We rent out security machines to container yards and customs compounds, where they work outdoors every night, are handled by guards, and come back knocked about. We need a wheeled security patrol robot with cameras.

1. Supply 120 units a year.
2. Stay within 1,200 mm long, 900 mm wide and 1,800 mm high, with the cameras in any position, and within 150 kg.
3. Turn round in a lane 1.3 m wide.
4. Drive at 2 m/s on level asphalt. Climb dry ramps of 12 degrees, and keep driving through dished gutters 40 mm deep.
5. Stop within 1.2 m from full speed, on dry level ground, for a person or a drop in the road. Have an emergency stop that a bystander can find.
6. Take a push of 500 N on the front bumper without damage, and a sideways push of 200 N at 1.25 m height without tipping.
7. Patrol for 8 hours at an average of 1 m/s, on 48 V, with a continuous draw of at most 1,000 W.
8. Carry 5 kg of optional sensors.
9. Charge at our present docks: two sprung floor contacts, 70 mm apart across the lane, that meet the robot 60 mm above the ground and give 48 V, 20 A.
10. Watch all round at all times. Also give a close view, by daylight and by heat, from at least 1.3 m height. That view turns endlessly at 60 degrees a second, and from straight up to straight down at 40.
11. Work in rain, road spray and full sun, with no cable that a passer-by can pull.
12. Let guards move a dead robot, and let our fitter change the close-view unit on site with hand tools.

The maker should be a machine builder with its own machining, sheet metal, welding and assembly, and with suppliers for castings, forgings, plastics, rubber, gears, extrusions, composites, coatings and circuit boards.

The designer's answer:

## What the yard asks of the machine

- **Ramp.** At the 150 kg limit, 12 degrees takes 150 × 9.81 × sin 12° = 306 N. Rolling, at 3% of the weight, adds about 44 N.
- **Stop.** From 2.07 m/s at 2.5 m/s², with 0.1 s of delay: 0.86 + 0.21 = 1.06 m.
- **Side push.** 200 N × 1.25 m = 250 N m. This decides the suspension.
- **Dock.** The contacts must stay 60 mm above the ground, so the body may not sink on springs.

## Turning in a 1.3 m lane

| Choice | Options | Verdict |
|---|---|---|
| Running gear | Four skid-steered wheels | At 150 kg, 0.73 m wheelbase and grip 0.8, each turn on the spot scrubs with 1,470 × 0.8 × 0.73 / 2 = 429 N m. Loses. |
| | Steered front axle | At 40 degrees of lock the turning radius is 0.7 / tan 40° = 0.83 m, so the circle is wider than the lane. Loses. |
| | **Two drive wheels amidships, castors at the corners** | Turns about its own middle. |
| Drive wheels | Fixed to the frame | They hang free in a gutter. Loses. |
| | Independent sprung arms | Little but the castors resists a side push until a shock absorber bottoms. Loses. |
| | **Sprung arms keyed to one shaft** | The tyres' full track resists the push. |
| Head drives | Toothed belts | Need brakes to hold the cameras without power. Lose. |
| | **Worm gears** | Hold by friction. |
| Large covers | Injection moulded | Large steel tools for 120 sets a year. Lose. |
| | **Vacuum formed** | One simple form each. |

The castors carry the body rigidly, so the dock contacts keep their height. The farthest corner is the front pad's, 562 mm from the axle's middle, so the robot turns within 1.13 m.

## Keeping both tyres on the road

Each hub sits in a 140 mm swing arm. A spring of 1.8 N/mm, squeezed by 114 mm, gives 205 N. With the weight of wheel and hub, each tyre carries about 325 N. The arms let a tyre rise 15 mm and drop 50 mm; the foot of a 12 degree ramp needs about 40 mm.

A link parallel to each arm, 125 mm above it, takes the drive torque to the frame, so with the arm level, driving and braking do not change the tyre's load. A drive torque of 60 N m puts 60 / 0.125 = 480 N on it, besides 205 × 75 / 125 = 123 N from the shock absorber, which stands 75 mm behind the axle.

Under a side push one tyre can take the load of both. With the robot at about 120 kg, the castors carry some 530 N. The righting moment is 650 × 0.331 + 530 × 0.112 = 274 N m, with the castors swung to their worst side. The tie shaft then carries 325 × 0.14 = 46 N m, or about 25 MPa of shear in the 21 mm left beside its keyway. The tyre's overhang also bends that section, with at most 650 × 0.12 = 78 N m or 86 MPa. Together that is about 96, or 190 with a notch factor of 2 at the keyway, against a yield of about 240.

Two 6205 bearings, 30 mm apart, carry each wheel, so its load stays out of the reducer. With 650 N on one tyre the outer bearing sees 650 × 67.5 / 30 = 1,460 N.

## Drive against need

| Axis | Needs | Has |
|---|---|---|
| Each wheel, 330 mm tyre | 350 N × 0.165 / 2 = 29 N m at the 150 kg limit | 400 W servo motor and 25:1 reducer: 30 N m rated, 60 peak, to be capped at 40, 720 degrees/s |
| Pan | Two 2 kg pods, 0.141 m out, at 4.2 rad/s²: 0.33 N m, plus wind and seal | NEMA 17 stepper, 60:1: 3.5 N m rated, 60 degrees/s |
| Tilt | 4 kg, 20 mm out of balance: 0.8 N m | The same drive, 40 degrees/s |

The worm's lead angle is atan(1/16) = 3.6 degrees, below a friction angle of about 4.6 degrees (friction 0.08). Shaking can lower that, so the hold has to be tested. The pan bearings are 26.5 mm apart. If the 200 N push lands on the head instead, the upper one sees 200 × 159 / 26.5 = 1,200 N.

## A mast that carries, and covers that only cover

The mast's core is a 100 × 3 aluminium tube. The side push stresses it most at its two lower 32 mm cable holes: about 150 N m on 13,400 mm³, or 11 MPa. The mast lifts the head's axis to 1,484 mm. Four fixed cameras look out of a ring below the head; a zoom and a thermal camera ride in the two pods.

| Pieces | Material | Process, and what it asks |
|---|---|---|
| Frame | S235 tube 30 × 30 × 2 and plate | Sawn, laser-cut, welded; pivot housings bored in line afterwards |
| Swing arms, hub plates | S235, 9.5 mm | Laser-cut flat; bosses welded to the arms |
| Hub housings, tilt caps | 6061-T6 | Turned; bearing seats in one chucking |
| Pan base, worm brackets | 6061-T6 | Milled |
| Mast core | 6061-T6 | Sawn tube, laser-cut flanges, welded |
| Head housing, pods | A356 | Sand cast round cores; openings bored |
| Wheel shafts, worms | C45 | Turned; worm thread hardened, seats ground |
| Spindle, tilt and pivot shafts | Stainless 303 | Turned |
| Worm wheels | Phosphor bronze | Turned, hobbed |
| Body covers, bumpers | ASA, 3 mm | Vacuum formed with draft, then routed |
| Lidar's cover | ASA | Injection moulded |
| Rim halves | DC01 | Spun |
| Deck, camera ring, pads, sun shields | 5052-H32 | Laser-cut, bent or rolled |
| Hooks, sockets, nose blocks | PA12 | Sintered, so that they follow the domed covers |

Bought: servo motors, reducers, castors, tyres, shock absorbers, battery, computer, safety relay, cameras, scanners and lidar.

## Seeing people and holes in time

A safety scanner hangs at each end, with pressure strips behind both bumper pads and round the front corners. Three far sensors see the road 1.35 m ahead of the castors, beyond the 1.06 m stop. If one of them loses the road, speed falls to 0.3 m/s. A red mushroom button stands on top, behind the mast. An emergency stop ramps the wheels down, then cuts the drives' power and closes the brakes; computer and counters stay alive.

## Power and cables

The 48 V, 50 Ah battery holds 2,400 Wh. Electronics take about 190 W and driving at 1 m/s about 60 W: 2,400 / 250 = 9.6 hours. Cables climb inside the mast core. A slip ring carries power and Ethernet through the endless pan axis, and the pods' leads pass through the hollow tilt shaft. There are no hoses.

## Building and mending it

Weld, bore and paint the frame; add castors, arms and wheels; then belly pan, battery, mast core and electronics deck; then covers. The head is wired on the bench and goes on last, with one plug and four M6 bolts.

Behind a locked hatch lie two tow eyes and a brake release with its own cells. Its button must be held while the robot is pushed or towed.

## Check against the brief

1. 120 a year: not shown yet. The processes suit it, but shop hours and suppliers' capacity have to be worked out, and so has a cheaper aluminium mould for the lidar's cover, for only 120 pieces a year.
2. Size: met. 1,061 mm long with the keys in the lock, 788 mm wide, 1,603 mm at the highest tilt position. Mass: about 120 kg, estimated; to be weighed.
3. Lane: to be tested. The body turns within 1.13 m, but the scanners' field at creeping speed reaches 150 mm beyond the pad and would meet the walls, so turning needs a smaller field of its own.
4. Speed: met, 2.07 m/s. Ramp: met when dry, with its foot taken at 0.3 m/s, since a longer scanner field would see the slope as an obstacle; it needs grip of about 0.45. Its crest stays open: it lifts a tyre by 365 × sin 6° = 38 mm and the arms allow 15, so one pair of castors leaves the ground. The arms must rise further, for which the rails, only 25 mm above the reducers, and the wheel wells must make room. Gutter: met for the tyres, 50 mm of drop; but with the front castors in it the scanner's plane meets the road some 0.8 m beyond the pad, within the full-speed field, so gutters must be held to 1 m/s.
5. Stop: 1.06 m, to be tested; it needs grip of 0.48. A hole under 400 mm wide can pass between the far sensors and is left to the lidar; four more must watch the tracks of tyres and castors, which takes room in the lidar's cover. Stop button: missed from the front, where the mast hides it; in sight and reach from the sides and rear. A second button must go on the front, in series with the first.
6. Side push: to be tested by a pull, since 274 against 250 N m is a thin margin on an estimated mass; stronger springs must make up any shortfall. The same push on the head, above the 1.25 m asked, takes 200 × 1.484 = 297 N m and would tip it, so a label there must warn against pushing. Bumper: missed by a first sum, since the formed skin, 110 × 3 mm, spans 250 mm between its blocks. Spread along the 390 mm strips, 500 N gives 500 / 390 × 250² / 8 = 10,000 N mm, or 61 MPa, above the 45 or so that ASA bears. A metal bar must back it, and then be tested.
7. Eight hours: 9.6 by estimate with a new battery, to be tested; at 80% of its capacity only 7.7, so it must be larger, or replaced at 85%. Draw: met at patrol speed, 280 N × 1 m/s / 0.72 + 190 W = 580 W up the ramp. At full speed with payload a ramp takes about 1,030 W for as long as it lasts, so ramps must be held to 1 m/s, which even at the 150 kg limit takes only 350 × 1 / 0.72 + 190 = 680 W.
8. Payload: to be tested. The deck is meant for 50 N, but of the options only a gas sensor has its screw points; others need new ones.
9. Dock: met for place, contacts 70 mm apart and 60 mm up. Charging: missed, since the battery's 15 cells need about 54 V to fill, more than a true 48 V. A step-up charger must go between contacts and battery, and its room and cooling have to be worked out.
10. Close view: met for height, endless pan and tilt range; head speeds to be tested. Straight down, the pods, 141 mm out, look onto the ring cap, 146 mm in radius; the buyer must say how near the robot the ground has to be seen. All-round view: to be tested, since each of the four fixed cameras must cover more than 90 degrees through its port.
11. Weather: to be tested; the body is open downward round wheels and castors. The heat inside in full sun has yet to be worked out. Cables: met, all run behind covers.
12. Recovery and head change: met by layout; effort to be tested.

Further trade-offs: the rear has neither far sensors nor corner strips, so reversing is held to 0.3 m/s. The 60 N m peak exceeds the reducer's 40 N m rating; the servo drivers must cap it at 40 N m, since the brakes hold through the reducers and a level stop takes only 125 × 2.5 × 0.165 / 2 = 26 N m. Each shock absorber hangs on a one-sided screw, which needs a load test.

I have yet to work these changes into the model that follows. I won't release it without the front stop button, the added far sensors, the label on the head, the torque cap, the charger, the smaller field for turning, the bumper's bar, the arms' longer rise with its room under rails and wheel wells, the battery's reserve and the speed limits on ramps and in gutters.

design.py (build123d, millimetres) builds the pieces and their assembly, and ends with product, the parts list, where each made piece names the folder of its shop programs. Its other words: bodies: what moves as one, the first standing still; joins: how the copies of a body hold; joints: a tree, each at 0 in the pose drawn; stops: copies that meet at the end of a range; loops: pins that close a linkage; couples: gears, screws, belts and cables; rolls: how it runs on the floor; springs: their two ends; cables: drawn only; order: each copy with the way it comes from, and how far; show: about six seconds of the product at work; along: threaded on before the wire is fixed; bends: pressed aside as the other moves; carries: the load of its use; yearly: how many are made in a year; spec: the ratings, loads, sizes and flows of such a product; drives: what moves each axis; tools: tool points with their payload; unit: two parts of one bought reducer or screw. Part 1 of 6:

FILE: design.py
"""Wheeled security patrol robot: differential drive on four castors, camera mast, pan-tilt head.

x to the robot's right, y forward, z up; the origin lies on the floor under the drive axle.
"""
import math
from collections import namedtuple
from functools import cache

from build123d import *


# ---------------------------------------------------------------- sizes: body shell
WALL = 3
SEAM = 2  # gap between neighbouring covers
FOAM_DRAWN = SEAM + 0.5  # a foam strip in a seam, half way to its free thickness of 3
BOND = 0.1  # glue line
AXLE_Z = 165
DOME_Z, DOME_R = AXLE_Z, 488  # the body is a drum about the axle
DOME_EDGE = [(238, 468), (252, 455), (274, 449), (319, 434), (348, 414), (364, 390), (375, 352), (381, 200)]  # (x, radius) from the crease outward
DOME_BLEND = 12
SEAM_X = 274  # side panels meet the centre covers
HATCH_Y = -172  # seam between hatch and top cover
LAP_X, LAP_ANGLES = (256, 292), (-42, 21)  # strips under the top cover's side seams, from the top rearward
NOSE_Z = 490  # seam between top cover and nose
SKIRT_Z = 82  # lower edge of bumpers and wheel covers
ARCH_R, ARCH_FLOOR_R, ARCH_OPEN_R, ARCH_X = 233, 224, 195, 364  # recess for the wheel cover
COVER_R, COVER_FOOT_R, COVER_FACE_R, COVER_X = 219, 201, 180, 392
COVER_SCREW_R, COVER_SCREW_ANGLES = 211, (-107, -28, 28, 107)  # from the top
COVER_POCKET_R, COVER_POCKET_DRAFT = 20, 15  # each screw lies in a pocket of the cover's slope
DIMPLES, DIMPLE_D = [(-300, 295), (300, 295)], 22  # sunk screws of a side panel
WELL_X, WELL_R, WELL_DRAFT, WELL_RIM, WELL_SLOT = 279, 201, 4, 226, (112, 232)  # wheel well, and its slot for the hub: width, top
WELL_SCREW_R, WELL_SCREW_ANGLES, WELL_HEAD_D = 214, (-80, 0, 80), 10
TRIM, TRIM_T = [(158, 133), (164, 240), (-30, 229), (-80, 188), (-66, 133)], 2  # black plate on the wheel cover
SPEAKER_AT, SLOT_W, SLOT_PITCH, SLOT_LENGTHS, SLOT_SLANT = (-100, 450), 6, 16, (44, 70, 80, 70, 44), 25
BEACON_ANGLES, BEACON_SPAN, BEACON_RISE = (31, 52), 20.8, 5  # blue and red lens, from the top rearward
BEACON_X, BEACON_ENDS, BEACON_WALL = (319, 364), (79.5, 71), 2  # a lens's two long edges, half their lengths, its wall
STRIP_ANGLES, STRIP_X, STRIP_RISE = (-60, 24), (359, 368), 3  # red light strip on the shoulder

# bumpers: half plan (x, distance from the axle), from the wheel arch to the middle face
BUMPER_PLAN = [(383, 170), (374, 338), (339, 412), (297, 443), (265, 460), (257, 473), (244, 475), (235, 470)]
BUMPER_NOSE, BUMPER_BLEND = 496, 6
BUMPER_KNEE, BUMPER_LEAN = 190, 0.19  # above the knee the rear bumper leans in with the dome
REAR_TOP, REAR_WING_TOP, FRONT_TOP = 280, 257, 215
WING_Y, WING_RISE_Y = ARCH_R + 2, 400  # a bumper's end, and where the rear one reaches its full height
NOTCH_TOP_X, NOTCH_X, NOTCH_Z = 148, 100, 242  # the hatch's tongue
PAD_W, PAD_Z, PAD_CORNER, PAD_T = 440, (110, 205), (34, 27), 3.04
EDGE_W, EDGE_T, EDGE_L, EDGE_Z = 24, 8, 390, (140, 176)  # switching strips behind a pad
FRONT_EDGE_T = 40  # the front ones are hollow, and give way by 30 after they have switched
CORNER_EDGE_Z, CORNER_EDGE_ENDS = 110, (268, 345)  # switching strips round the front corners, from that x to that y
SCAN_WINDOW = (400, 105)  # notch in the front bumper's lower edge: width, top
TAIL_X, TAIL_TOP, TAIL_BOTTOM, TAIL_T = (266, 337), 272, (188, 166), 4
SONAR_X, SONAR_Z, SONAR_PITCH, SONAR_D = 192, 252, 25, 16
LOCK_Z, LOCK_D, LOCK_FLATS, LOCK_CAM = 224, 19, 16, 45
LOCK_PLATE, LOCK_PLATE_Z = (44, 26, 1.9), -WALL - 0.25
KEY_HOLE_Z, KEY_RING_D, KEY_RING_WIRE = 25, 20, 1.2
LAMP_D, TAIL_LAMP_Z = 30, 228
HEADLAMP_X, HEADLAMP_Z, FRONT_SONAR_Z = 150, 245, 160

# plinth and mast
MAST_Y, MAST_R, MAST_TOP = 110, 147, 1156
MAST_STRIP_W, MAST_STRIP_Z = 30, (676, 1132)  # behind the joints of the mast cover
PLINTH_Z, PLINTH_R, PLINTH_DRAFT = 664, 157, 6
PLINTH_TAIL, PLINTH_TAIL_R = -55, 88
PLINTH_CORNER, PLINTH_CORNER_R = (105, 234), 40
FLAT_Y, FLAT_TOP, FLAT_RUNOUT = 119, 1055, 58  # flat on the mast's rear, and where it runs out
SCREEN_HALF, SCREEN_Y, SCREEN_Z, SCREEN_SLOPES = 116, 152, (745, 1095), (0.09, 0.65)  # the display's housing on the mast's front
STOP_AT, START_AT = (0, -95), (-54, -58)
BUTTON_HOLE = 22.3  # IEC 60947-5-1 panel hole
DISPLAY, DISPLAY_RIM, DISPLAY_Z, DISPLAY_DEPTH = (178, 288), 10, 920, 22  # window in the mast's front, for an 11.6 inch unit of 286 x 176
LIDAR_Y, LIDAR_Z, LIDAR_D, LIDAR_H = 412, 505, 103, 72
LIDAR_BASE, LIDAR_HOLES, LIDAR_DOWELS, LIDAR_POST = (132, 60, 5), (116, 44), 70, (146, 107, 24, 205)  # its base plate, and the cover under it: width, length, corner, height
LIDAR_SLOT = 5  # of the base plate's two dowel seats one is a slot, so long, that points at the other
TOE_X, TOE_H, TOE_ANGLE = 60, 45, 20  # the cover's lower corners are clipped, so that its wall ends on the nose in a land
STAND_Y, STAND_FOOT, STAND_SCREWS, STAND_HOLE_Z, NOSE_NOTCH = 401, (100, 34), 70, 460, (108, 402)  # the lidar's stand on the frame, and the nose's notch for it: width, bottom
SHELF, SHELF_Z, FAR_DIP, FAR_SPLAY = (100, 44), 428, 19, 16  # a shelf on the stand; its three drop sensors see the road at y = 1680, in the middle and 410 to each side
SHELF_SEATS, FAR_HOLE_D, FAR_WINDOW = ((-32, 21), (0, 22.5), (32, 21)), 12, (104, 24, 2)  # they look through a window in the lidar's post

# camera ring
FLOOR_Z, FLOOR_WEB = MAST_TOP + SEAM, 6
BAND_TOP, RING_TOP, RING_R, RING_T = 1175, 1262, 145, 1.9
SPIGOT_R, SPIGOT_H, RIM_R, FLOOR_RIM_R = RING_R - RING_T - 0.5, 8, 137, 131  # the ring lies between two foam strips, so that the cap seats on the pillars
RING_LUG_W, RING_SCREW_R, RING_LUG_ANGLES = 20, 136, (25, 115, 205, 295)  # the ring stands on four lugs, screwed to the floor's rim
CAP_R, CAP_TOP, CAP_WEB = 146, 1276, 8
LENS_Z, PORT_D, PORT_BORE, CAMERA_R = 1218, 18, 14, 108
LENS_D, LENS_NOSE, LENS_GAP = 13.6, (9, 5), 2  # a lens's barrel, its nose, and the room before the port's glass
LIGHT_PIPE_Z, LIGHT_PIPE_D = LENS_Z + 19, 4
PILLAR_AT, PILLAR_D = (62, 80), 14  # under the head's four bolts, which a driver reaches past the barrel
PILLAR_L = CAP_TOP - CAP_WEB - FLOOR_Z - FLOOR_WEB
BOSS_R = 126  # bonded bosses of the mast cover
CARRIER_T, CARRIER_SCREW_R, CARRIER_SCREWS = 1.9, 78, 24
SLIP_RING_D, SLIP_RING_PCD, SLIP_ROTOR_D, SLIP_SLEEVE_L = 22, 35, 8, 8
SLIP_PLATE_D, SLIP_PLATE_T, SLIP_POSTS, SLIP_CABLE_HOLE = 104, 7, [(0, -44), (0, 44)], (-20, -34)  # the plate hangs under the pan base and enters the cap
SLIP_PLATE_Z = CAP_TOP - SLIP_PLATE_T
HEAD_PLUG, HEAD_PLUG_AT, POD_PLUG, POD_PLUGS_AT = (16, 36, 14), (-33, 0), (10, 20, 7), [(-46, -14), (-46, 10)]

# head
BASE_W, BASE_CORNER, BASE_TOP, BASE_WALL, CEILING_Z = 184, 24, 1327, 5, 1321.5
NECK_R, NECK_Z, NECK_PLATE_R, NECK_PLATE_Z, NECK_PLATE_T = 81, 1350, 75, 1372, 6
TILT_Z, BARREL_R, BARREL_HALF, HOUSING_WALL, NECK_BLEND = 1484, 74, 76, 5, 14
OPENING_R, OPENING_SCREW_R, OPENING_RING = 63, 68.5, 14  # the housing's three openings
TILT_CAP_X = (62.5, 80)
TILT_POSE = 27
POD_X, POD_R, POD_WALL, POD_REAR, POD_FRONT, POD_DOME = 141, 54, 4.5, -102, 72, 5
CAST_FILLET = 3
POD_MOUTH_R, POD_SCREW_R, POD_BOSS_R, POD_BOSS = 44, 49, 21, (34, 59)  # the boss, from the pod's axis
BEZEL_T, BEZEL_SPIGOT, WINDOW_D, WINDOW_T = 8, 8, 60, 3
SHIELD_R, SHIELD_T, SHIELD_ARC, SHIELD_L, SHIELD_Y, SHIELD_SCREWS = 57, 1.52, (-22, 140), 200, -4, 80
SLED_Z, SLED_W, SLED_L, SLED_T, SLED_SCREWS = -31, 38, 70, 1.9, (25, 55)

# pan and tilt share one worm drive; its own frame: wheel axis z, worm along y, motor at +y
MODULE, TEETH, WORM_D, FACE, BACKLASH = 1, 60, 16, 10, 0.06
LEAD, CENTRES, HELIX = math.pi * MODULE, (TEETH * MODULE + WORM_D) / 2, math.degrees(math.atan(MODULE / WORM_D))
WORM_THREAD, WORM_NECK, WORM_COLLAR, WORM_COLLAR_D, WORM_SHOULDERS, WORM_END = 12, 12.5, (18, 27), 17, (-22.5, 29), 33.5
WHEEL_HUB_D, WHEEL_HUB_END, WHEEL_SET_Z, MAGNET_R = 40, -17, -11, 22
BRACKET_W, BRACKET_Y, BRACKET_GAP, BRACKET_BASE, BRACKET_NOSE = 45, (-29, 36), (-21, 28), 4, 27
BRACKET_SCREWS = [(CENTRES + 15, y) for y in (-12, 12)]
BRACKET_DOWELS = [(CENTRES + 15, y) for y in (-4, 19)]  # they set the centre distance
DOWEL, DOWEL_PROUD, DOWEL_DEPTH, DOWEL_FIT = (3, 8), 3.5, 6, 0.02  # ISO 2338; a hole that holds it is so much smaller, and one that slips on so much larger
WORM_POST, WORM_POST_Y = (10, 40), 3.5
MAGNET_AT = (0, MAGNET_R)  # it meets the Hall switch at the lower end of the tilt, so that home is always sought downward
NEMA17_W, NEMA17_L, NEMA17_HOLES, NEMA17_PILOT, NEMA17_SHAFT = 42.3, 34, 31, 22, 5
PAN_DRIVE_ANGLE, PAN_WHEEL_Z = -27, CEILING_Z - BRACKET_W / 2
PAN_BEARING_Z, PAN_SEAL_Z, PAN_HUB_TOP, PAN_HUB_R, PAN_WAIST_D = (CEILING_Z, 1348), 1356.5, 1364, 28, 33
SHAFT_D, SHAFT_BORE, SHAFT_COLLAR, SHAFT_FLAT, FLAT_W = 25, 14, 28, 1, 8
SEAT_D, RELIEF_D = SHAFT_D - 0.02, SHAFT_D - 0.1  # the bearings slide onto spindle and tilt shaft by hand (g6), and pass clear over the tilt shaft's ends and seal lands
WHEEL_BORE, POD_BORE, TILT_FLOAT, WORM_FLOAT = SEAT_D + 0.03, RELIEF_D + 0.04, 0.2, 0.1  # wheels and pods slide on; end play of tilt shaft and worms
SPINDLE_END, SPINDLE_FLANGE_T, SPINDLE_PCD = 1277, 6, 44
TILT_SHAFT_HALF, POD_SET_X, TILT_WINDOW_X = POD_X - POD_BOSS[0], 101, 40
STEPPER_BOARD, STEPPER_BOARD_HOLES = (70, 42), (56, 34)
PAN_BOARD_X, TILT_BOARD_Y, BOARD_T, BOARD_LIFT = -55, 30, 1.6, 8

# ---------------------------------------------------------------- sizes: chassis
TUBE, TUBE_WALL, TUBE_CORNER, VENT_D, VENT_Z = 30, 2, 3, 5.5, 40
RAIL_X, RAIL_Z, RAIL_HALF, CRUSH_D = 190, 220, 425, 12  # a sleeve is welded in, and dressed flush, wherever a bolt goes through a tube
RAIL_TOP = RAIL_Z + TUBE
CROSS_Y, OUTRIGGER_Y = (MAST_Y - 88, MAST_Y + 88), 270
POST_Y, POST_H, POST_CAP_T = (-75, 230), 150, 6.35
SIDE_PLATE_T, LUG_T, PLATE_T = 3.04, 4.76, 9.53
OUTRIGGER_HALF = ARCH_X - WALL - SIDE_PLATE_T
CASTOR_X, CASTOR_Y, CASTOR_D, CASTOR_H, CASTOR_TRAIL, CASTOR_HOLES = 150, 365, 125, 155, 38, (60, 80)
BEAM_W, BEAM_T = 120, 3.04
GUSSET_X, GUSSET_CLIP = RAIL_X + 6.5, 8  # a gusset closes the beam under each rail; its clipped corners clear the bends and let water out
BLOCK_X, BLOCK_Z, BLOCK_H, BLOCK_SCREWS, WING_BLOCK_Y = 150, 176, 20, 30, 278  # bonded blocks of the bumpers
TAB, TAB_SCREW_Y = (50, 28), RAIL_HALF + 16  # a block is screwed up against each
SCANNER, SCANNER_Y, SCANNER_HOLES, SCANNER_BLOCK_T = (50, 50, 70), 392, [(-18, -18), (18, -18)], 25  # one hangs under each beam: the front one scans 97 above the road, the rear one, on a block, 72
DROP_SENSOR, DROP_SCREWS, DROP_LENS = (40, 24, 16), 28, (9, 2)
DROP_Y, DROP_BEARING, DROP_DIP, DROP_AT = 275, 40, 31, (42, 166)  # a drop sensor at each corner sees the road at x = 400, y = 510, outside all wheels; its place: outward from the rail, height
TOW_X, TOW_BOSS_D, TOW_BOSS_L = 65, 22, 25  # two eyes on the rear outrigger; with the hatch off, a rope runs clear between striker and bumper
STRIKER_SCREWS, STRIKER_Z, KEEPER_Z, HOOK_X, HOOK_Z, PEG_D = 36, 200, 290, 150, 578, 10  # what holds the hatch
PAN_T, PAN_Z, PAN_HALF_W, PAN_FLANGE_X, PAN_BOLT_X = 1.9, 74, 174.2, 203, 130
PAN_SLOT, PAN_SLOT_Z, FLAP, FLAP_Z = 86, 83, (58, 136, 1.5), 79  # the reducers rise and fall in slots, behind rubber flaps
PAN_HALF_L, PAN_FLOOR = OUTRIGGER_Y - TUBE / 2, PAN_Z + PAN_T
BATTERY, BATTERY_Y, STRAP_W, STOP_SCREWS = (330, 190, 270), -151, 50, 200
BATTERY_PAD, PAD_SQUEEZE, PAD_PITCH = (50, 40, 8), 0.9, (150, 110)
STRAP_TOP = PAN_FLOOR + BATTERY[2] + BATTERY_PAD[2] - PAD_SQUEEZE + PAN_T
FAN_X, FAN_Z, FAN_HOLES = 60, 178, 71.5
CONTACT_X, CONTACT_Y, CONTACT_BLOCK, CONTACT_D, CONTACT_T, CONTACT_FLATS, CONTACT_STUD, CONTACT_SUNK = 35, 48, (150, 44, 8), 40, 8, 36, 20, 2
CONTACT_FLAT_H, CONTACT_WASHER_T, THIN_NUT_T, TERMINAL_T = CONTACT_SUNK + 0.5, 1.6, 3, 1
DECK_T, DECK_HALF, DECK_Y, DECK_LIP, DECK_BAY = 3.04, 215, (-95, 380), 38, (172, -52)
DECK_Z = RAIL_TOP + POST_H + POST_CAP_T
DECK_TOP = DECK_Z + DECK_T
NOSE_SCREWS, NOSE_BLOCK_W = [(320, 382), (355, 382)], 16
POWER_BOARD, POWER_BOARD_HOLES, POWER_BOARD_AT = (110, 150), (100, 140), (130, 120)
POWER_PLUGS = {name: (x, 55 - 22 * k) for x, names in ((-42, ("supply", "computer", "safety", "head", "battery")), (42, ("drivers", "fans", "front", "rear", "right", "left"))) for k, name in enumerate(names)}
STEPPER_PLUGS = {"bus": (-29, 0), "motor": (29, 0), "home": (-16, -16)}
Unit = namedtuple("Unit", "at size holes ports")  # a boxed unit: its two screws lie so far apart along x and y, its sockets stand on top
PORT = (12, 10, 8)
COMPUTER = Unit((-132, 120), (140, 170, 62), (100, 130), [(17 * (k - 3.5), y) for y in (-76, 76) for k in range(8)])
ROUTER = Unit((0, 256), (150, 90, 36), (128, 0), [(-30, -30), (30, 30)])
CONVERTER = Unit((128, 305), (74, 74, 32), (56, 56), [(x, -27) for x in (-12, 6, 24)])
GAS_SENSOR = Unit((-128, 323), (74, 74, 32), (56, 56), [(0, -27)])
NAVIGATOR = Unit((0, 340), (70, 60, 28), (50, 40), [(24, -20)])
ISOLATOR = Unit((-100, -12), (62, 62, 44), (44, 44), [(-23, 0), (23, 0)])
FUSE = Unit((-168, -8), (44, 70, 30), (30, 54), [(0, -26), (0, 26)])
CONTACTOR = Unit((97, -20), (70, 52, 50), (56, 0), [(-14, -14), (14, -14), (-14, 16), (14, 16)])  # in, out, coil, mirror contact
SECOND_CONTACTOR = CONTACTOR._replace(at=(172, -20))
PRECHARGE = Unit((150, 25), (70, 26, 20), (56, 0), [(-12, 0), (12, 0)])
SAFETY_ROWS = {-26: ("rear strips", "rear scanner", "rear drop", "stop 1", "stop 2", "start", "steppers"), 0: ("front strips", "corner strips", "mirror", "coil 1", "coil 2"),
               26: ("front scanner", "front drop", "far drop", "network", "supply", "left driver", "right driver")}
SAFETY_PORTS = {name: (15 * (k - len(names) // 2), y) for y, names in SAFETY_ROWS.items() for k, name in enumerate(names)}
SAFETY_RELAY = Unit((-129, 245), (104, 72, 50), (82, 0), list(SAFETY_PORTS.values()))
BRAKE_RELEASE = Unit((-75, BATTERY_Y), (110, 44, 40), (94, 0), [(x, 12) for x in (-28, 14, 30)])  # on the battery's strap, under the hatch
PENDANT = (80, 24, 28)  # its button; it hangs in a clip on the box's rear
UNIT_FOOT, UNIT_WELL, SMALL_CLINCH_HOLE = 3, 9, 5.4
DRIVER = Unit((75, 143), (76, 134, 36), (60, 120), [(x, y) for x in (28, -28) for y in (-42, -26, 26)] + [(28, 42)])
CORE_D, CORE_WALL, FOOT_PCD, FOOT_D, TOP_FLANGE_D, TOP_PCD = 100, 3, 150, 180, 150, 126
CROWN_D, CROWN_T, CROWN_SCREW_R, GASKET_T, GASKET_SQUEEZE = 230, 6.35, 98, 2, 0.3
CROWN_TOP = PLINTH_Z - WALL - GASKET_T + GASKET_SQUEEZE
CORE_Z = (RAIL_TOP + 2 * PLATE_T, FLOOR_Z - PLATE_T)
CORE_HOLE_D, DECK_HOLE_D, DECK_HOLE = 32, 44, (120, 232)  # cable holes, each with a bush
CORE_HOLES = [(0, 510), (180, 510), (90, DISPLAY_Z - 170)]  # cable holes: bearing from +x, height

# ---------------------------------------------------------------- sizes: wheel drive, from the middle of the robot
TYRE_R, TYRE_W, TRACK = AXLE_Z, 70, 662
RIM_T, RIM_SEAT_R, RIM_LIP, RIM_PCD, WHEEL_PCD, WHEEL_PILOT = 1.9, 100, (112, 28), 150, 66, 40
# Both swing arms are keyed to one shaft, so that the body cannot roll on its springs and a side load is borne on the whole track.
# Each hub turns in its arm, and a link parallel to the arm takes the drive's torque to the frame, so that driving and braking leave the tyre's load as it is.
ARM_X, HUB_PLATE_X, PIVOT_Y, ARM_RANGE = 265, 240, 140, (-6, 21)  # the tyre rises 15 and drops 50, so it stays on the ground at a hump of 75, in a gutter of 50 and at the foot of a ramp of 15 degrees
PIVOT_D, PIVOT_END_D, PIVOT_SHOULDER, PIVOT_HALF, RUNNING = 30, 25, 208.5, 248.5, 0.06  # a journal is so much smaller than its bush's nominal bore
PIVOT_HOUSING_D, PIVOT_HOUSING_X, LUG_X = 44, (176, 205), (178, 197)
PIVOT_SHIM = (30, 42, 1)  # DIN 988; chosen at assembly, from 0.1 to 2, for an end play of 1
BOSS_D, BOSS_L, BOSS_GRIP, BOSS_RECESS, END_WASHER = 42, 68, 41, 33, (32, 4)
ARM_KEY, ARM_KEY_X, ARM_KEY_DEPTH = (8, 7, 32), 228, 4  # DIN 6885
Bush = namedtuple("Bush", "bore outside length flange flange_t over")  # pressed into an H7 seat, its bore is at least so much over size (ISO 286 E10)
PIVOT_BUSH, HUB_BUSH, LINK_BUSH = Bush(PIVOT_D, 34, 26, 42, 2, 0.04), Bush(70, 75, 20, 83, 2, 0.06), Bush(10, 12, 7, 18, 1.5, 0.025)
BUSH_PRESS = 0.08  # a bush is so much larger than its seat, and its bore closes by as much
HUB_BOSS_D, HUB_BOSS_L, HUB_FLOAT, ARM_CLIP_GROOVE = 86, 45, 0.1, (67, 2.65)  # DIN 471 70 x 2.5
LINK_END, LINK_T, LINK_R, LINK_EYE_W = (POST_Y[1] - PIVOT_Y, 125), 12.7, 12, 16  # the link's end on the hub plate, from the axle
LINK_FLOAT = 2  # on the frame's pin the link slides so far each way, which takes up the scatter of the weldments
SHOCK_X, SHOCK_Y, SHOCK_L, SHOCK_EYE_W, SPRING_Z, SHOCK_BOSS_D, SHOULDER_THREAD = 227.5, POST_Y[0], 190, 25, (50, 166), 18, 13
BUMP, DROOP = (abs(math.hypot(PIVOT_Y * (1 - math.cos(a)), SHOCK_L + PIVOT_Y * math.sin(a)) - SHOCK_L) for a in map(math.radians, ARM_RANGE))  # the shock's stroke each way
HUB_X, HUB_SPIGOT, HUB_FLANGE, HUB_FLANGE_T, HUB_PCD, HUB_D = (236, 313), 84, 116, 8, 100, HUB_BUSH.bore - RUNNING
HUB_BEARING_X, HUB_SEAL_X, SEAL_LAND = (256, 286), 305.5, 35
WHEEL_SHAFT_X, WHEEL_FLANGE_D, WHEEL_FLANGE_T = 243, 90, 9
MOTOR_W, MOTOR_PILOT, MOTOR_PCD, MOTOR_SHAFT, KEY_W, KEY_L = 60, 50, 70, 14, 5, 25  # 60 mm servo flange
REDUCER_L, RATIO = 88, 25
MOTOR_X = HUB_X[0] - REDUCER_L
CLAMP_AT = (10.5, 4, MOTOR_X + 13)  # the screw that clamps the reducer's input to the motor's shaft

# ---------------------------------------------------------------- sizes: standard parts
PITCH = {3: 0.5, 4: 0.7, 5: 0.8, 6: 1, 8: 1.25}
THREAD_DEPTH = {3: 7, 4: 9, 5: 13, 6: 16, 8: 16}  # of blind holes
CLEAR = {3: 3.4, 4: 4.5, 5: 5.5, 6: 6.6, 8: 9}
CAP_HEAD = {3: (5.5, 2.5), 4: (7, 3), 5: (8.5, 4), 6: (10, 5), 8: (13, 6)}  # diameter, key
BUTTON_HEAD = {3: (5.7, 1.65, 2), 4: (7.6, 2.2, 2.5), 5: (9.5, 2.75, 3), 6: (10.5, 3.3, 4)}  # diameter, height, key
HEX = {3: (5.5, 2, 2.4, 4), 4: (7, 2.8, 3.2, 5), 6: (10, 4, 5.2, 7), 8: (13, 5.3, 6.8, 9.2)}  # across flats, head, nut, lock nut
B6205, B6805, B6800 = (25, 33.6, 52, 15), (25, 28.8, 37, 7), (10, 12.9, 19, 5)  # bore, inner ring, outside, width
SEAL_W, SEAL_D = 7, 40
CLIP_GROOVE, BORE_CLIP_GROOVE = (23.9, 1.3), (55, 2.15)  # DIN 471 25 x 1.2, DIN 472 52 x 2
INSERT_L, INSERT_HOLE, CLINCH_HOLE = 8, (6, 10), 6.4
PRESS, TIGHT = 0.02, 0.01  # a bearing's seat in aluminium is so much smaller than its ring (N7), and on a shaft so much larger than its bore (k5)
Gland = namedtuple("Gland", "bore cord root width start")  # an O-ring, and its groove in a spigot, which starts at that z; it is squeezed by a fifth
TILT_GLAND = Gland(120, 3, 121.2, 3.6, TILT_CAP_X[0] + 4)
BEZEL_GLAND = Gland(84, 2, 84.8, 2.65, 2.2 - BEZEL_SPIGOT)
POD_GLANDS = [Gland(21, 2, 21.9, 2.65, s * 88 - 2.65 / 2) for s in (-1, 1)]
LEAD_IN = 1  # chamfer of a bore that an O-ring enters
EDGE_BREAK = 0.5  # chamfer of a cut edge that a hand meets
BUSH_HOLE = 12  # the small cable bushes


# ---------------------------------------------------------------- shared shapes
UP = (Align.CENTER, Align.CENTER, Align.MIN)
DOWN = (Align.CENTER, Align.CENTER, Align.MAX)
FAR = 1000  # beyond any piece
DOME_AXIS = Axis((0, 0, DOME_Z), (1, 0, 0))
AXLE = Axis((0, 0, AXLE_Z), (1, 0, 0))
SIDES = (-1, 1)


def polar(r, angle):
    return r * math.cos(math.radians(angle)), r * math.sin(math.radians(angle))


def outline(points, radius=0):
    """A polygon, its corners rounded."""
    with BuildSketch() as sketch:
        with BuildLine():
            Polyline(*points, close=True)
        make_face()
        if radius:
            fillet(sketch.vertices(), radius)
    return sketch.sketch if sketch.face().normal_at().Z > 0 else Sketch([-sketch.face()])


def inset(sketch, amount):
    return offset(sketch, -amount, kind=Kind.ARC, mode=Mode.PRIVATE) if amount else sketch


def crowned(half, crown, back, blend):
    """A symmetric section: an arc through (0, crown), then the corners of half, closed along y = back."""
    with BuildSketch() as sketch:
        with BuildLine():
            ThreePointArc((-half[0][0], half[0][1]), (0, crown), half[0])
            Polyline(*half, (half[-1][0], back), (-half[-1][0], back), *[(-x, y) for x, y in half[::-1]])
        make_face()
        fillet([v for v in sketch.vertices() if v.Y > back + 1], blend)
    return sketch.sketch


def prism(sketch, plane, start, end):
    """The sketch on that plane, drawn out between two heights above it."""
    return extrude(plane.offset(start) * sketch, end - start, dir=plane.z_dir, mode=Mode.PRIVATE)


def slab(x=(-FAR, FAR), y=(-FAR, FAR), z=(-FAR, 2 * FAR)):
    return Solid.make_box(x[1] - x[0], y[1] - y[0], z[1] - z[0], Plane((x[0], y[0], z[0])))


def spun(sketch, axis, arc=360, start=0):
    """The part of a section (x along the axis, y the radius) above the axis, revolved; start is measured from the top."""
    upper = sketch & Face.make_rect(2 * FAR, FAR, Plane((0, FAR / 2, 0)))
    placed = (Plane(axis.position, (1, 0, 0), (0, -1, 0)) * upper).rotate(axis, start)
    return revolve(placed, axis, arc, mode=Mode.PRIVATE)


def seat(point, out, across=None):
    """A place at that point whose z axis points along out."""
    return Plane(point, x_dir=across, z_dir=out).location


def circle_of(r, count, first=0):
    return [polar(r, first + 360 * k / count) for k in range(count)]


def grid(pitches):
    return [(i * pitches[0] / 2, j * pitches[1] / 2) for i in SIDES for j in SIDES]


def diagonal(pitches):
    return [(s * pitches[0] / 2, s * pitches[1] / 2) for s in SIDES]


def turned(section):
    """A section of (radius, z) corners, revolved about z."""
    return revolve(Plane.XZ * outline(section), Axis.Z, mode=Mode.PRIVATE)


def groove(d, z):
    return turned([(d / 2, z[0]), (d, z[0]), (d, z[1]), (d / 2, z[1])])


def gland(spec):
    return groove(spec.root, (spec.start, spec.start + spec.width))


def eased(r):
    """The lead-in of a bore whose mouth lies on z = 0."""
    return turned([(0, 0), (r + LEAD_IN, 0), (r, -LEAD_IN), (0, -LEAD_IN)])


def sleeve_section(bore, outside, length, edge=0.3):
    a, b = bore / 2, outside / 2
    return [(a + edge, 0), (b - edge, 0), (b, edge), (b, length - edge), (b - edge, length), (a + edge, length), (a, length - edge), (a, edge)]


@cache
def blind_thread(d):
    """A tapped blind hole below z = 0, with its core hole and the drill's point."""
    depth = THREAD_DEPTH[d]
    core, drilled = round(d - PITCH[d] + 0.01, 1) / 2, depth + 2.5 * PITCH[d]
    return turned([(0, 0.1), (0, -drilled - 0.6 * core), (core, -drilled), (core, -depth), (d / 2, -depth), (d / 2, 0.1)])


@cache
def drill(d, depth, above=0):
    """A flat-bottomed hole below z = 0."""
    return Solid.make_cylinder(d / 2, depth + above, Plane.XY.offset(-depth))


def dowel_hole(fit):
    """A reamed blind hole below z = 0; fit: -1 if it holds the dowel, 1 if it slips on."""
    r = (DOWEL[0] + fit * DOWEL_FIT) / 2
    return turned([(0, 0.1), (0, -DOWEL_DEPTH - 0.6 * r), (r, -DOWEL_DEPTH), (r, 0.1)])


def folded(points, t):
    """The section of a sheet, t thick, bent square at each corner of a line; the sheet lies to the line's left, and each inner radius is t."""
    corners = [Vector(p) for p in points]
    ways = [(b - a).normalized() for a, b in zip(corners, corners[1:])]
    lefts = [Vector(-w.Y, w.X) * t for w in ways]
    others = [corners[0] + lefts[0], *(p + a + b for p, a, b in zip(corners[1:], lefts, lefts[1:])), corners[-1] + lefts[-1]]
    with BuildSketch() as section:
        add(outline([*corners, *others[::-1]]))
        for here, there, a, b in zip(corners[1:], others[1:], ways, ways[1:]):
            outer, inner = (here, there) if a.cross(b).Z > 0 else (there, here)
            fillet(section.vertices().sort_by_distance(outer)[0], 2 * t)
            fillet(section.vertices().sort_by_distance(inner)[0], t)
    return section.sketch


def on_skin(skin, start, way):
    """The place where a line from outside meets a skin; its z axis points outward."""
    point, normal = min(skin.find_intersection_points(Axis(start, way)), key=lambda hit: (hit[0] - Vector(start)).length)
    normal = normal if normal.dot(Vector(way)) < 0 else -normal
    return seat(point, normal, Vector(0, 0, 1).cross(normal))


# ---------------------------------------------------------------- the skin: solid bodies, depth below the outer face
@cache
def dome_section(depth=0):
    edges = inset(crowned(DOME_EDGE, DOME_R, -50, DOME_BLEND), depth).edges()
    crown = edges.sort_by(Axis.Y)[-1]  # its centre lies beyond the axle, so it is revolved as a spline
    curve = Edge.make_spline([crown @ (k / 8) for k in range(9)], [crown % 0, crown % 1])
    return Sketch([Face(Wire([curve, *(edges - [crown])]))])


@cache
def dome(depth=0):
    return spun(dome_section(depth), DOME_AXIS, 200, -100)


@cache
def side_skin(depth=0):
    """The dome's right end, with the wheel cover's recess and the screws' dimples."""
    (x0, r0), (x1, r1) = DOME_EDGE[-2:]
    mouth = (x1 + (x0 - x1) * (ARCH_R - r1) / (r0 - r1), ARCH_R)
    with BuildSketch() as section:
        Polygon((200, -50), (ARCH_X, -50), (ARCH_X, ARCH_FLOOR_R), mouth, *DOME_EDGE[-2:0:-1], (200, DOME_EDGE[0][1]), align=None)
        fillet([v for v in section.vertices() if v.Y > ARCH_R + 1 and v.X > SEAM_X], DOME_BLEND)
        fillet([v for v in section.vertices() if abs(v.Y - ARCH_R) < 0.1], 6)
        fillet([v for v in section.vertices() if abs(v.Y - ARCH_FLOOR_R) < 0.1], 2)
    dimple = outline([(ARCH_X, -20), (ARCH_X, DIMPLE_D / 2 - 3), (ARCH_X + 30, DIMPLE_D / 2 + 22), (ARCH_X + 30, -20)], 2)
    with BuildPart() as skin:
        add(spun(inset(section.sketch, depth), DOME_AXIS, 360, 180))
        add(slab(x=(SEAM_X - 20, FAR), z=(SKIRT_Z - 20, FAR)), mode=Mode.INTERSECT)
        for y, z in DIMPLES:
            add(spun(inset(dimple, -depth), Axis((0, y, z), (1, 0, 0))), mode=Mode.SUBTRACT)
    return skin.part


@cache
def cover_skin(depth=0):
    section = outline([(ARCH_X - 30, -50), (ARCH_X - 30, COVER_R + 20), (ARCH_X + WALL, COVER_R + 20), (ARCH_X + WALL, COVER_FOOT_R), (COVER_X, COVER_FACE_R), (COVER_X, -50)], 4.5)
    floor, wider = ARCH_X + WALL, 40 * math.tan(math.radians(COVER_POCKET_DRAFT))
    pocket = outline([(floor, -20), (floor, COVER_POCKET_R), (floor + 40, COVER_POCKET_R + wider), (floor + 40, -20)], 2)
    with BuildPart() as skin:
        add(spun(inset(section, depth), AXLE, 360, 180))
        for y, z in COVER_SCREWS:
            add(spun(inset(pocket, -depth), Axis((0, y, z), (1, 0, 0))), mode=Mode.SUBTRACT)
    return skin.part


@cache
def well_skin(depth=0):
    """The right wheel well, from the side of the electrics."""
    foot, beyond = OUTRIGGER_HALF - WALL, OUTRIGGER_HALF + 30
    section = outline([(beyond, -50), (WELL_X, -50), (WELL_X, WELL_R - WELL_DRAFT), (foot, WELL_R), (foot, 2 * WELL_RIM), (beyond, 2 * WELL_RIM)], 4.5)
    return spun(inset(section, depth), AXLE, 360, 180)


def plinth_plan(depth):
    """Tangents round the mast, the button deck behind it and the display's corners."""
    tail = math.asin((PLINTH_R - PLINTH_TAIL_R) / (MAST_Y - PLINTH_TAIL))
    side, front = PLINTH_R - depth, PLINTH_CORNER[1] + PLINTH_CORNER_R - depth
    rear_r = PLINTH_TAIL_R - depth
    knee = (side, MAST_Y - side * math.tan(tail / 2))
    foot = (rear_r * math.tan(math.pi / 4 - tail / 2), PLINTH_TAIL - rear_r)
    corners = [(foot, rear_r - 8), (knee, side), ((side - 12, front), PLINTH_CORNER_R - depth)]
    with BuildSketch() as plan:
        Polygon(*[p for p, _ in corners], *[(-x, y) for (x, y), _ in corners[::-1]], align=None)
        for (x, y), radius in corners:
            fillet([v for v in plan.vertices() if abs(abs(v.X) - x) + abs(v.Y - y) < 0.01], radius)
    return plan.sketch


@cache
def top_skin(depth=0):
    drop = 190
    with BuildPart() as plinth:
        loft([Plane.XY.offset(PLINTH_Z - depth) * plinth_plan(depth), Plane.XY.offset(PLINTH_Z - depth - drop) * plinth_plan(depth - drop * math.tan(math.radians(PLINTH_DRAFT)))], ruled=True)
        fillet(plinth.edges().group_by(Axis.Z)[-1], 7 - depth)
    return dome(depth) + plinth.part


@cache
def bumper_plan(depth=0):
    return inset(crowned(BUMPER_PLAN[::-1], BUMPER_NOSE, 100, BUMPER_BLEND), depth)


@cache
def bumper_skin(depth=0, lean=0):
    """At the front (+y); the rear one is turned round."""
    with BuildPart() as skin:
        add(prism(bumper_plan(depth), Plane.XY, SKIRT_Z - 30, BUMPER_KNEE if lean else REAR_TOP))
        if lean:
            rise = Vector(0, -lean, 1) * (REAR_TOP + 30 - BUMPER_KNEE)
            loft([Pos(0, 0, BUMPER_KNEE) * shift * bumper_plan(depth) for shift in (Pos(), Pos(rise))], ruled=True)
    return skin.part


@cache
def mast_skin(depth=0):
    """About the mast's own axis."""
    over = 3 * (MAST_R - FLAT_Y), FLAT_TOP + 3 * FLAT_RUNOUT
    with BuildSketch() as flat:
        Polygon((-400, 0), (-FLAT_Y, 0), (-FLAT_Y, FLAT_TOP), (-FLAT_Y - over[0], over[1]), (-400, over[1]), align=None)
        fillet([v for v in flat.vertices() if abs(v.Y - FLAT_TOP) < 1], 120)
    with BuildPart() as skin:
        with Locations((0, 0, PLINTH_Z - 30)):
            Cylinder(MAST_R - depth, MAST_TOP - PLINTH_Z + 60, align=UP)
        add(prism(inset(flat.sketch, -depth), Plane.YZ, -200, 200), mode=Mode.SUBTRACT)
        fillet([e for e in skin.edges() if e.center().Y < -100 and PLINTH_Z < e.center().Z < MAST_TOP and e.bounding_box().size.Z > 1], 8 - depth)
        middle, tall = sum(SCREEN_Z) / 2, SCREEN_Z[1] - SCREEN_Z[0]
        with BuildPart() as housing:
            for back in (depth, SCREEN_Y - 60):
                wider, taller = (slope * back - depth * math.hypot(1, slope) for slope in SCREEN_SLOPES)
                with BuildSketch(Plane.XZ.offset(back - SCREEN_Y)):
                    with Locations((0, middle)):
                        RectangleRounded(2 * (SCREEN_HALF + wider), tall + 2 * taller, 24 - depth)
            loft(ruled=True)
            fillet(housing.edges().group_by(Axis.Y)[-1], 12 - depth)
    return skin.part


# ---------------------------------------------------------------- covers
TURN_ROUND = Rot(0, 0, 180)
CENTRE_X = (SEAM / 2 - SEAM_X, SEAM_X - SEAM / 2)
COVER_SCREWS = [(-y, AXLE_Z + z) for z, y in (polar(COVER_SCREW_R, a) for a in COVER_SCREW_ANGLES)]
WELL_SCREWS = [(-y, AXLE_Z + z) for z, y in (polar(WELL_SCREW_R, a) for a in WELL_SCREW_ANGLES)]
WELL_HOLES = [(WELL_SCREWS, CLEAR[4]), (COVER_SCREWS, 11)]  # its screws, and room for the clinch nuts
PAD_R = (BUMPER_PLAN[-1][0] ** 2 + (BUMPER_NOSE - BUMPER_PLAN[-1][1]) ** 2) / (2 * (BUMPER_NOSE - BUMPER_PLAN[-1][1]))  # of a bumper's middle face
PAD_CENTRE = BUMPER_NOSE - PAD_R
LAMP_X, FRONT_SONAR_X = (BUMPER_PLAN[2][0] + BUMPER_PLAN[3][0]) / 2, (BUMPER_PLAN[3][0] + BUMPER_PLAN[4][0]) / 2


def on_rear(x, z, depth=0):
    return on_skin(TURN_ROUND * bumper_skin(depth, BUMPER_LEAN), (x, -FAR, z), (0, 1, 0))


def on_front(x, z):
    return on_skin(bumper_skin(), (x, FAR, z), (0, -1, 0))


def on_side(x, angle, side=1):
    """On a side panel's shoulder, at that angle from the top rearward."""
    z, y = polar(1, angle)
    return on_skin(dome(), (side * x, -FAR * y, DOME_Z + FAR * z), (0, y, -z))


LOCK = on_rear(0, LOCK_Z)
SONARS = [*(on_rear(s * SONAR_X, SONAR_Z) for s in SIDES), *(on_front(s * FRONT_SONAR_X, FRONT_SONAR_Z) * Rot(0, 0, 90) for s in SIDES)]
TAIL_LAMPS = [on_rear(s * LAMP_X, TAIL_LAMP_Z) for s in SIDES]
HEADLAMPS = [on_skin(dome(), (s * HEADLAMP_X, FAR, HEADLAMP_Z), (0, -1, 0)) for s in SIDES]
CORNER_WIRES = [on_front(s * LAMP_X, CORNER_EDGE_Z) for s in SIDES]
TAIL_CORNERS = [(TAIL_X[0] + 7, TAIL_TOP - 7), (TAIL_X[1] - 7, TAIL_TOP - 7), (TAIL_X[0] + 7, TAIL_BOTTOM[0] + 9), (TAIL_X[1] - 7, TAIL_BOTTOM[1] + 10)]
TAIL_SCREWS = [on_rear(s * x, z) for s in SIDES for x, z in TAIL_CORNERS]
LAMP_WIRE_D = 5
LAMP_WIRES = [(sum(BEACON_X) / 2 - 6, a + BEACON_SPAN / 2) for a in BEACON_ANGLES] + [(sum(STRIP_X) / 2, STRIP_ANGLES[1] - 4)]


@cache
def side_outline():
    """What a side panel keeps, seen along the axle (y, z): all above the bumpers, and the wheel arch's two legs."""
    rear, wing, front, leg = REAR_TOP + SEAM, REAR_WING_TOP + SEAM, FRONT_TOP + SEAM, WING_Y - SEAM
    with BuildSketch() as kept:
        Polygon((-500, rear), (-WING_RISE_Y, rear), (-leg, wing), (-leg, 0), (leg, 0), (leg, front), (500, front), (500, 700), (-500, 700), align=None)
        fillet([v for v in kept.vertices() if abs(abs(v.X) - leg) < 0.1 and v.Y > 1], 5)
        with Locations((0, AXLE_Z)):
            Circle(ARCH_OPEN_R, mode=Mode.SUBTRACT)
    return kept.sketch


@cache
def speaker_slots():
    with BuildSketch() as slots:
        for k, length in enumerate(SLOT_LENGTHS):
            with Locations(Pos(*SPEAKER_AT) * Rot(0, 0, SLOT_SLANT) * Pos(0, (k - len(SLOT_LENGTHS) // 2) * SLOT_PITCH)):
                SlotOverall(length, SLOT_W)
    return slots.sketch


@cache
def make_right_panel():
    with BuildPart() as panel:
        add(side_skin())
        add(slab(x=(SEAM_X + SEAM / 2, FAR), z=(SKIRT_Z, FAR)), mode=Mode.INTERSECT)
        add(side_skin(WALL), mode=Mode.SUBTRACT)
        add(prism(side_outline(), Plane.YZ, 0, FAR), mode=Mode.INTERSECT)
        add(prism(speaker_slots(), Plane.YZ, 0, FAR), mode=Mode.SUBTRACT)
        with Locations([seat((ARCH_X, y, z), (1, 0, 0)) for y, z in DIMPLES + COVER_SCREWS]):
            add(drill(CLEAR[5], 5, 2), mode=Mode.SUBTRACT)
        with Locations([seat((ARCH_X, y, z), (1, 0, 0)) for y, z in WELL_SCREWS]):
            add(drill(WELL_HEAD_D, 5, 2), mode=Mode.SUBTRACT)  # under the wheel cover
        with Locations([on_side(x, a) for x, a in LAMP_WIRES]):
            add(drill(LAMP_WIRE_D, 6, 2), mode=Mode.SUBTRACT)
    return panel.part


def make_left_panel():
    return mirror(make_right_panel(), Plane.YZ)


def make_wheel_cover():
    with BuildPart() as cover:
        add(cover_skin())
        add(Solid.make_cylinder(COVER_R, 60, Plane((ARCH_X - 10, 0, AXLE_Z), z_dir=(1, 0, 0))), mode=Mode.INTERSECT)
        add(slab(z=(SKIRT_Z, FAR)), mode=Mode.INTERSECT)
        add(cover_skin(WALL), mode=Mode.SUBTRACT)
        with Locations([seat((ARCH_X, y, z), (1, 0, 0)) for y, z in COVER_SCREWS]):
            add(drill(CLEAR[5], 1, 5), mode=Mode.SUBTRACT)
    return cover.part


def notch(width, start, way):
    """Seen along y or x: it is open from that height upward (1) or downward (-1)."""
    with BuildSketch() as sketch:
        with Locations((0, start + way * FAR / 2)):
            RectangleRounded(width, FAR, 8)
    return sketch.sketch


def make_wheel_well():
    """It keeps the tyre's spray out of the body"""
    with BuildPart() as well:
        add(well_skin())
        add(Solid.make_cylinder(WELL_RIM, OUTRIGGER_HALF - WELL_X + 20, Plane((WELL_X - 10, 0, AXLE_Z), z_dir=(1, 0, 0))), mode=Mode.INTERSECT)
        add(slab(z=(SKIRT_Z + 6, FAR)), mode=Mode.INTERSECT)
        add(well_skin(WALL), mode=Mode.SUBTRACT)
        add(prism(notch(*WELL_SLOT, -1), Plane.YZ, 0, FAR), mode=Mode.SUBTRACT)
        for places, d in WELL_HOLES:
            with Locations([seat((OUTRIGGER_HALF, y, z), (1, 0, 0)) for y, z in places]):
                add(drill(d, WALL + 1, 1), mode=Mode.SUBTRACT)
    return well.part


def make_wheel_trim():
    with BuildPart() as trim:
        extrude(outline(TRIM, 8), TRIM_T)
    return trim.part


def make_top_cover():
    with BuildPart() as cover:
        add(top_skin())
        add(slab(x=CENTRE_X, y=(HATCH_Y + SEAM / 2, FAR), z=(NOSE_Z + SEAM / 2, FAR)), mode=Mode.INTERSECT)
        add(top_skin(WALL), mode=Mode.SUBTRACT)
        with Locations((0, MAST_Y, PLINTH_Z)):
            add(drill(TOP_FLANGE_D + 6, 5, 1), mode=Mode.SUBTRACT)
            with Locations(circle_of(CROWN_SCREW_R, 6)):
                add(drill(CLEAR[5], 5, 1), mode=Mode.SUBTRACT)
        with Locations((*STOP_AT, PLINTH_Z), (*START_AT, PLINTH_Z)):
            add(drill(BUTTON_HOLE, 5, 1), mode=Mode.SUBTRACT)
    return cover.part


def make_nose():
    with BuildPart() as nose:
        add(dome())
        add(slab(x=CENTRE_X, y=(0, FAR), z=(FRONT_TOP + SEAM, NOSE_Z - SEAM / 2)), mode=Mode.INTERSECT)
        add(dome(WALL), mode=Mode.SUBTRACT)
        add(slab(x=(-NOSE_NOTCH[0] / 2, NOSE_NOTCH[0] / 2), z=(NOSE_NOTCH[1], FAR)), mode=Mode.SUBTRACT)
        with Locations(HEADLAMPS):
            add(drill(LAMP_D, 6, 2), mode=Mode.SUBTRACT)
    return nose.part


def rear_top_line(gap=0):
    """The rear bumper's top edge from left to right (x, z), or a line that gap above it."""
    shift = gap * math.tan(math.atan2(REAR_TOP - NOTCH_Z, NOTCH_TOP_X - NOTCH_X) / 2)
    half = [(NOTCH_X - shift, NOTCH_Z + gap), (NOTCH_TOP_X - shift, REAR_TOP + gap), (400, REAR_TOP + gap)]
    return [(-x, z) for x, z in half[::-1]] + half


@cache
def hatch_outline():
    return outline([*rear_top_line(SEAM), (400, 700), (-400, 700)], 5)


def make_hatch():
    with BuildPart() as hatch:
        add(dome())
        add(slab(x=CENTRE_X, y=(-FAR, HATCH_Y - SEAM / 2), z=(RAIL_Z, FAR)), mode=Mode.INTERSECT)
        add(dome(WALL), mode=Mode.SUBTRACT)
        add(prism(hatch_outline(), Plane.XZ, 0, FAR), mode=Mode.INTERSECT)
    return hatch.part


def seam_foam(**span):
    """It shuts a seam above the electronics, which squeezes it from 3 to 2"""
    with BuildPart() as foam:
        add(dome(0.3))
        add(slab(x=(CENTRE_X[0] + 1, CENTRE_X[1] - 1), **span), mode=Mode.INTERSECT)
        add(dome(WALL), mode=Mode.SUBTRACT)
    return foam.part


def make_hatch_foam():
    return seam_foam(y=(HATCH_Y + SEAM / 2 - FOAM_DRAWN, HATCH_Y + SEAM / 2), z=(NOSE_Z, FAR))


def make_nose_foam():
    return seam_foam(y=(0, FAR), z=(NOSE_Z + SEAM / 2 - FOAM_DRAWN, NOSE_Z + SEAM / 2))


def bumper_band(lean, top):
    with BuildPart() as band:
        add(bumper_skin(0, lean))
        add(slab(y=(WING_Y, FAR), z=(SKIRT_Z, top)), mode=Mode.INTERSECT)
        add(bumper_skin(WALL, lean), mode=Mode.SUBTRACT)
    return band.part


def sensor_holes(sonars, lamps):
    """Places and diameters of a bumper's holes."""
    return [(place * Pos(s * SONAR_PITCH / 2, 0), SONAR_D) for place in sonars for s in SIDES] + [(place, LAMP_D) for place in lamps]


def edge_wires(end):
    return [(end * on_front(0, z), 6) for z in EDGE_Z]


REAR_HOLES = [*sensor_holes(SONARS[:2], TAIL_LAMPS), (LOCK, LOCK_D + 0.5), *((place, CLEAR[3]) for place in TAIL_SCREWS), *edge_wires(TURN_ROUND)]
FRONT_HOLES = [*sensor_holes(SONARS[2:], []), *edge_wires(Pos()), *((place, 6) for place in CORNER_WIRES)]

def make_rear_bumper():
    with BuildPart() as bumper:
        add(TURN_ROUND * bumper_band(BUMPER_LEAN, REAR_TOP))
        add(prism(outline([*rear_top_line()[1:-1], (0, 400)]), Plane.XZ, 0, FAR), mode=Mode.SUBTRACT)
        add(prism(outline([(-WING_Y + 1, REAR_WING_TOP), (-WING_Y + 1, 400), (-WING_RISE_Y, REAR_TOP)]), Plane.YZ, -FAR, FAR), mode=Mode.SUBTRACT)
        for place, d in REAR_HOLES:
            add(place * drill(d, 5, 2), mode=Mode.SUBTRACT)
    return bumper.part


def make_front_bumper():
    with BuildPart() as bumper:
        add(bumper_band(0, FRONT_TOP))
        add(slab(x=(-SCAN_WINDOW[0] / 2, SCAN_WINDOW[0] / 2), z=(0, SCAN_WINDOW[1])), mode=Mode.SUBTRACT)
        for place, d in FRONT_HOLES:
            add(place * drill(d, 5, 2), mode=Mode.SUBTRACT)
    return bumper.part


def curved_strip(inner_r, t, width, z):
    """A piece of a cylinder about the z axis, lying at +y."""
    arc = math.degrees(width / inner_r)
    face = Plane.XZ * outline([(inner_r, z[0]), (inner_r + t, z[0]), (inner_r + t, z[1]), (inner_r, z[1])])
    return revolve(face.rotate(Axis.Z, 90 - arc / 2), Axis.Z, arc, mode=Mode.PRIVATE)


PAD_INNER_R, PAD_CORNER_R = PAD_R + EDGE_T + 2 * BOND, 4
PAD_SIDE = [(PAD_W / 2 - PAD_CORNER[0], PAD_Z[0]), (PAD_W / 2, PAD_Z[0] + PAD_CORNER[1]), (PAD_W / 2, PAD_Z[1])]
PAD_OUTLINE = PAD_SIDE + [(-x, z) for x, z in PAD_SIDE[::-1]]


def make_bumper_pad():
    """The grey plate: it floats on two switching strips, and a touch anywhere on it stops the robot."""
    with BuildPart() as pad:
        blank = curved_strip(PAD_INNER_R, PAD_T, PAD_W + 20, (PAD_Z[0] - 5, PAD_Z[1] + 5)) & prism(outline(PAD_OUTLINE, PAD_CORNER_R), Plane.XZ, -2 * FAR, 0)
        thicken(blank.faces().sort_by(SortBy.AREA)[-2:].sort_by(Axis.Y)[0], -PAD_T)
        chamfer(pad.faces().sort_by(SortBy.AREA)[-1].edges(), EDGE_BREAK)
    return pad.part


def make_switching_strip():
    with BuildPart() as strip:
        add(curved_strip(PAD_R + BOND, EDGE_T, EDGE_L, (-EDGE_W / 2, EDGE_W / 2)))
    return strip.part


PAD_AHEAD = FRONT_EDGE_T - EDGE_T


def make_front_strip():
    with BuildPart() as strip:
        with BuildSketch(Plane.XY.offset(-EDGE_W / 2)):
            with Locations((0, PAD_AHEAD)):
                Circle(PAD_INNER_R - BOND)
            Circle(PAD_R + BOND, mode=Mode.SUBTRACT)
            with Locations((0, PAD_R)):
                Rectangle(EDGE_L, 200, mode=Mode.INTERSECT)
        extrude(amount=EDGE_W)
    return strip.part


def make_corner_strip():
    """A switching strip round the front right corner, ahead of the tyre"""
    with BuildSketch() as corner:
        add(outline([*BUMPER_PLAN[:5], (0, BUMPER_PLAN[4][1]), (0, BUMPER_PLAN[0][1])], BUMPER_BLEND))
    with BuildPart() as strip:
        add(prism(inset(corner.sketch, -BOND - EDGE_T), Plane.XY, -EDGE_W / 2, EDGE_W / 2))
        add(prism(inset(corner.sketch, -BOND), Plane.XY, -EDGE_W, EDGE_W), mode=Mode.SUBTRACT)
        add(slab(x=(CORNER_EDGE_ENDS[0], FAR), y=(CORNER_EDGE_ENDS[1], FAR)), mode=Mode.INTERSECT)
    return strip.part


def shoulder_band(x, outer, inner):
    """The section between two depths of the dome's shoulder."""
    return (dome_section(outer) - dome_section(inner)) & Face.make_rect(x[1] - x[0], 200, Plane((sum(x) / 2, 420, 0)))


LAP_DEPTH = 2 * WALL + BOND


def make_seam_lap():
    """Bonded under the top cover's edge: it stiffens that, carries the side panel's edge, and leads the seam's water onto the wheel well"""
    span = LAP_ANGLES[1] - LAP_ANGLES[0]
    with BuildPart() as lap:
        add(spun(shoulder_band(LAP_X, WALL + BOND, LAP_DEPTH), DOME_AXIS, span + 10, -span / 2 - 5))
        half = DOME_EDGE[2][1] * math.sin(math.radians(span / 2))
        add(slab(y=(-half, half)), mode=Mode.INTERSECT)
    return lap.part


def beacon_form(rim, depth):
    """The shoulder from that depth inward, within a lens's plan less a rim; its sides have 1.5 degrees of draft."""
    plan = outline([(x, s * y) for s, way in ((-1, 1), (1, -1)) for x, y in list(zip(BEACON_X, BEACON_ENDS))[::way]], 6)
    walls = extrude(Pos(0, 0, DOME_Z + 370) * inset(plan, rim), 80, dir=(0, 0, 1), taper=1.5, mode=Mode.PRIVATE)
    return walls & dome(depth)
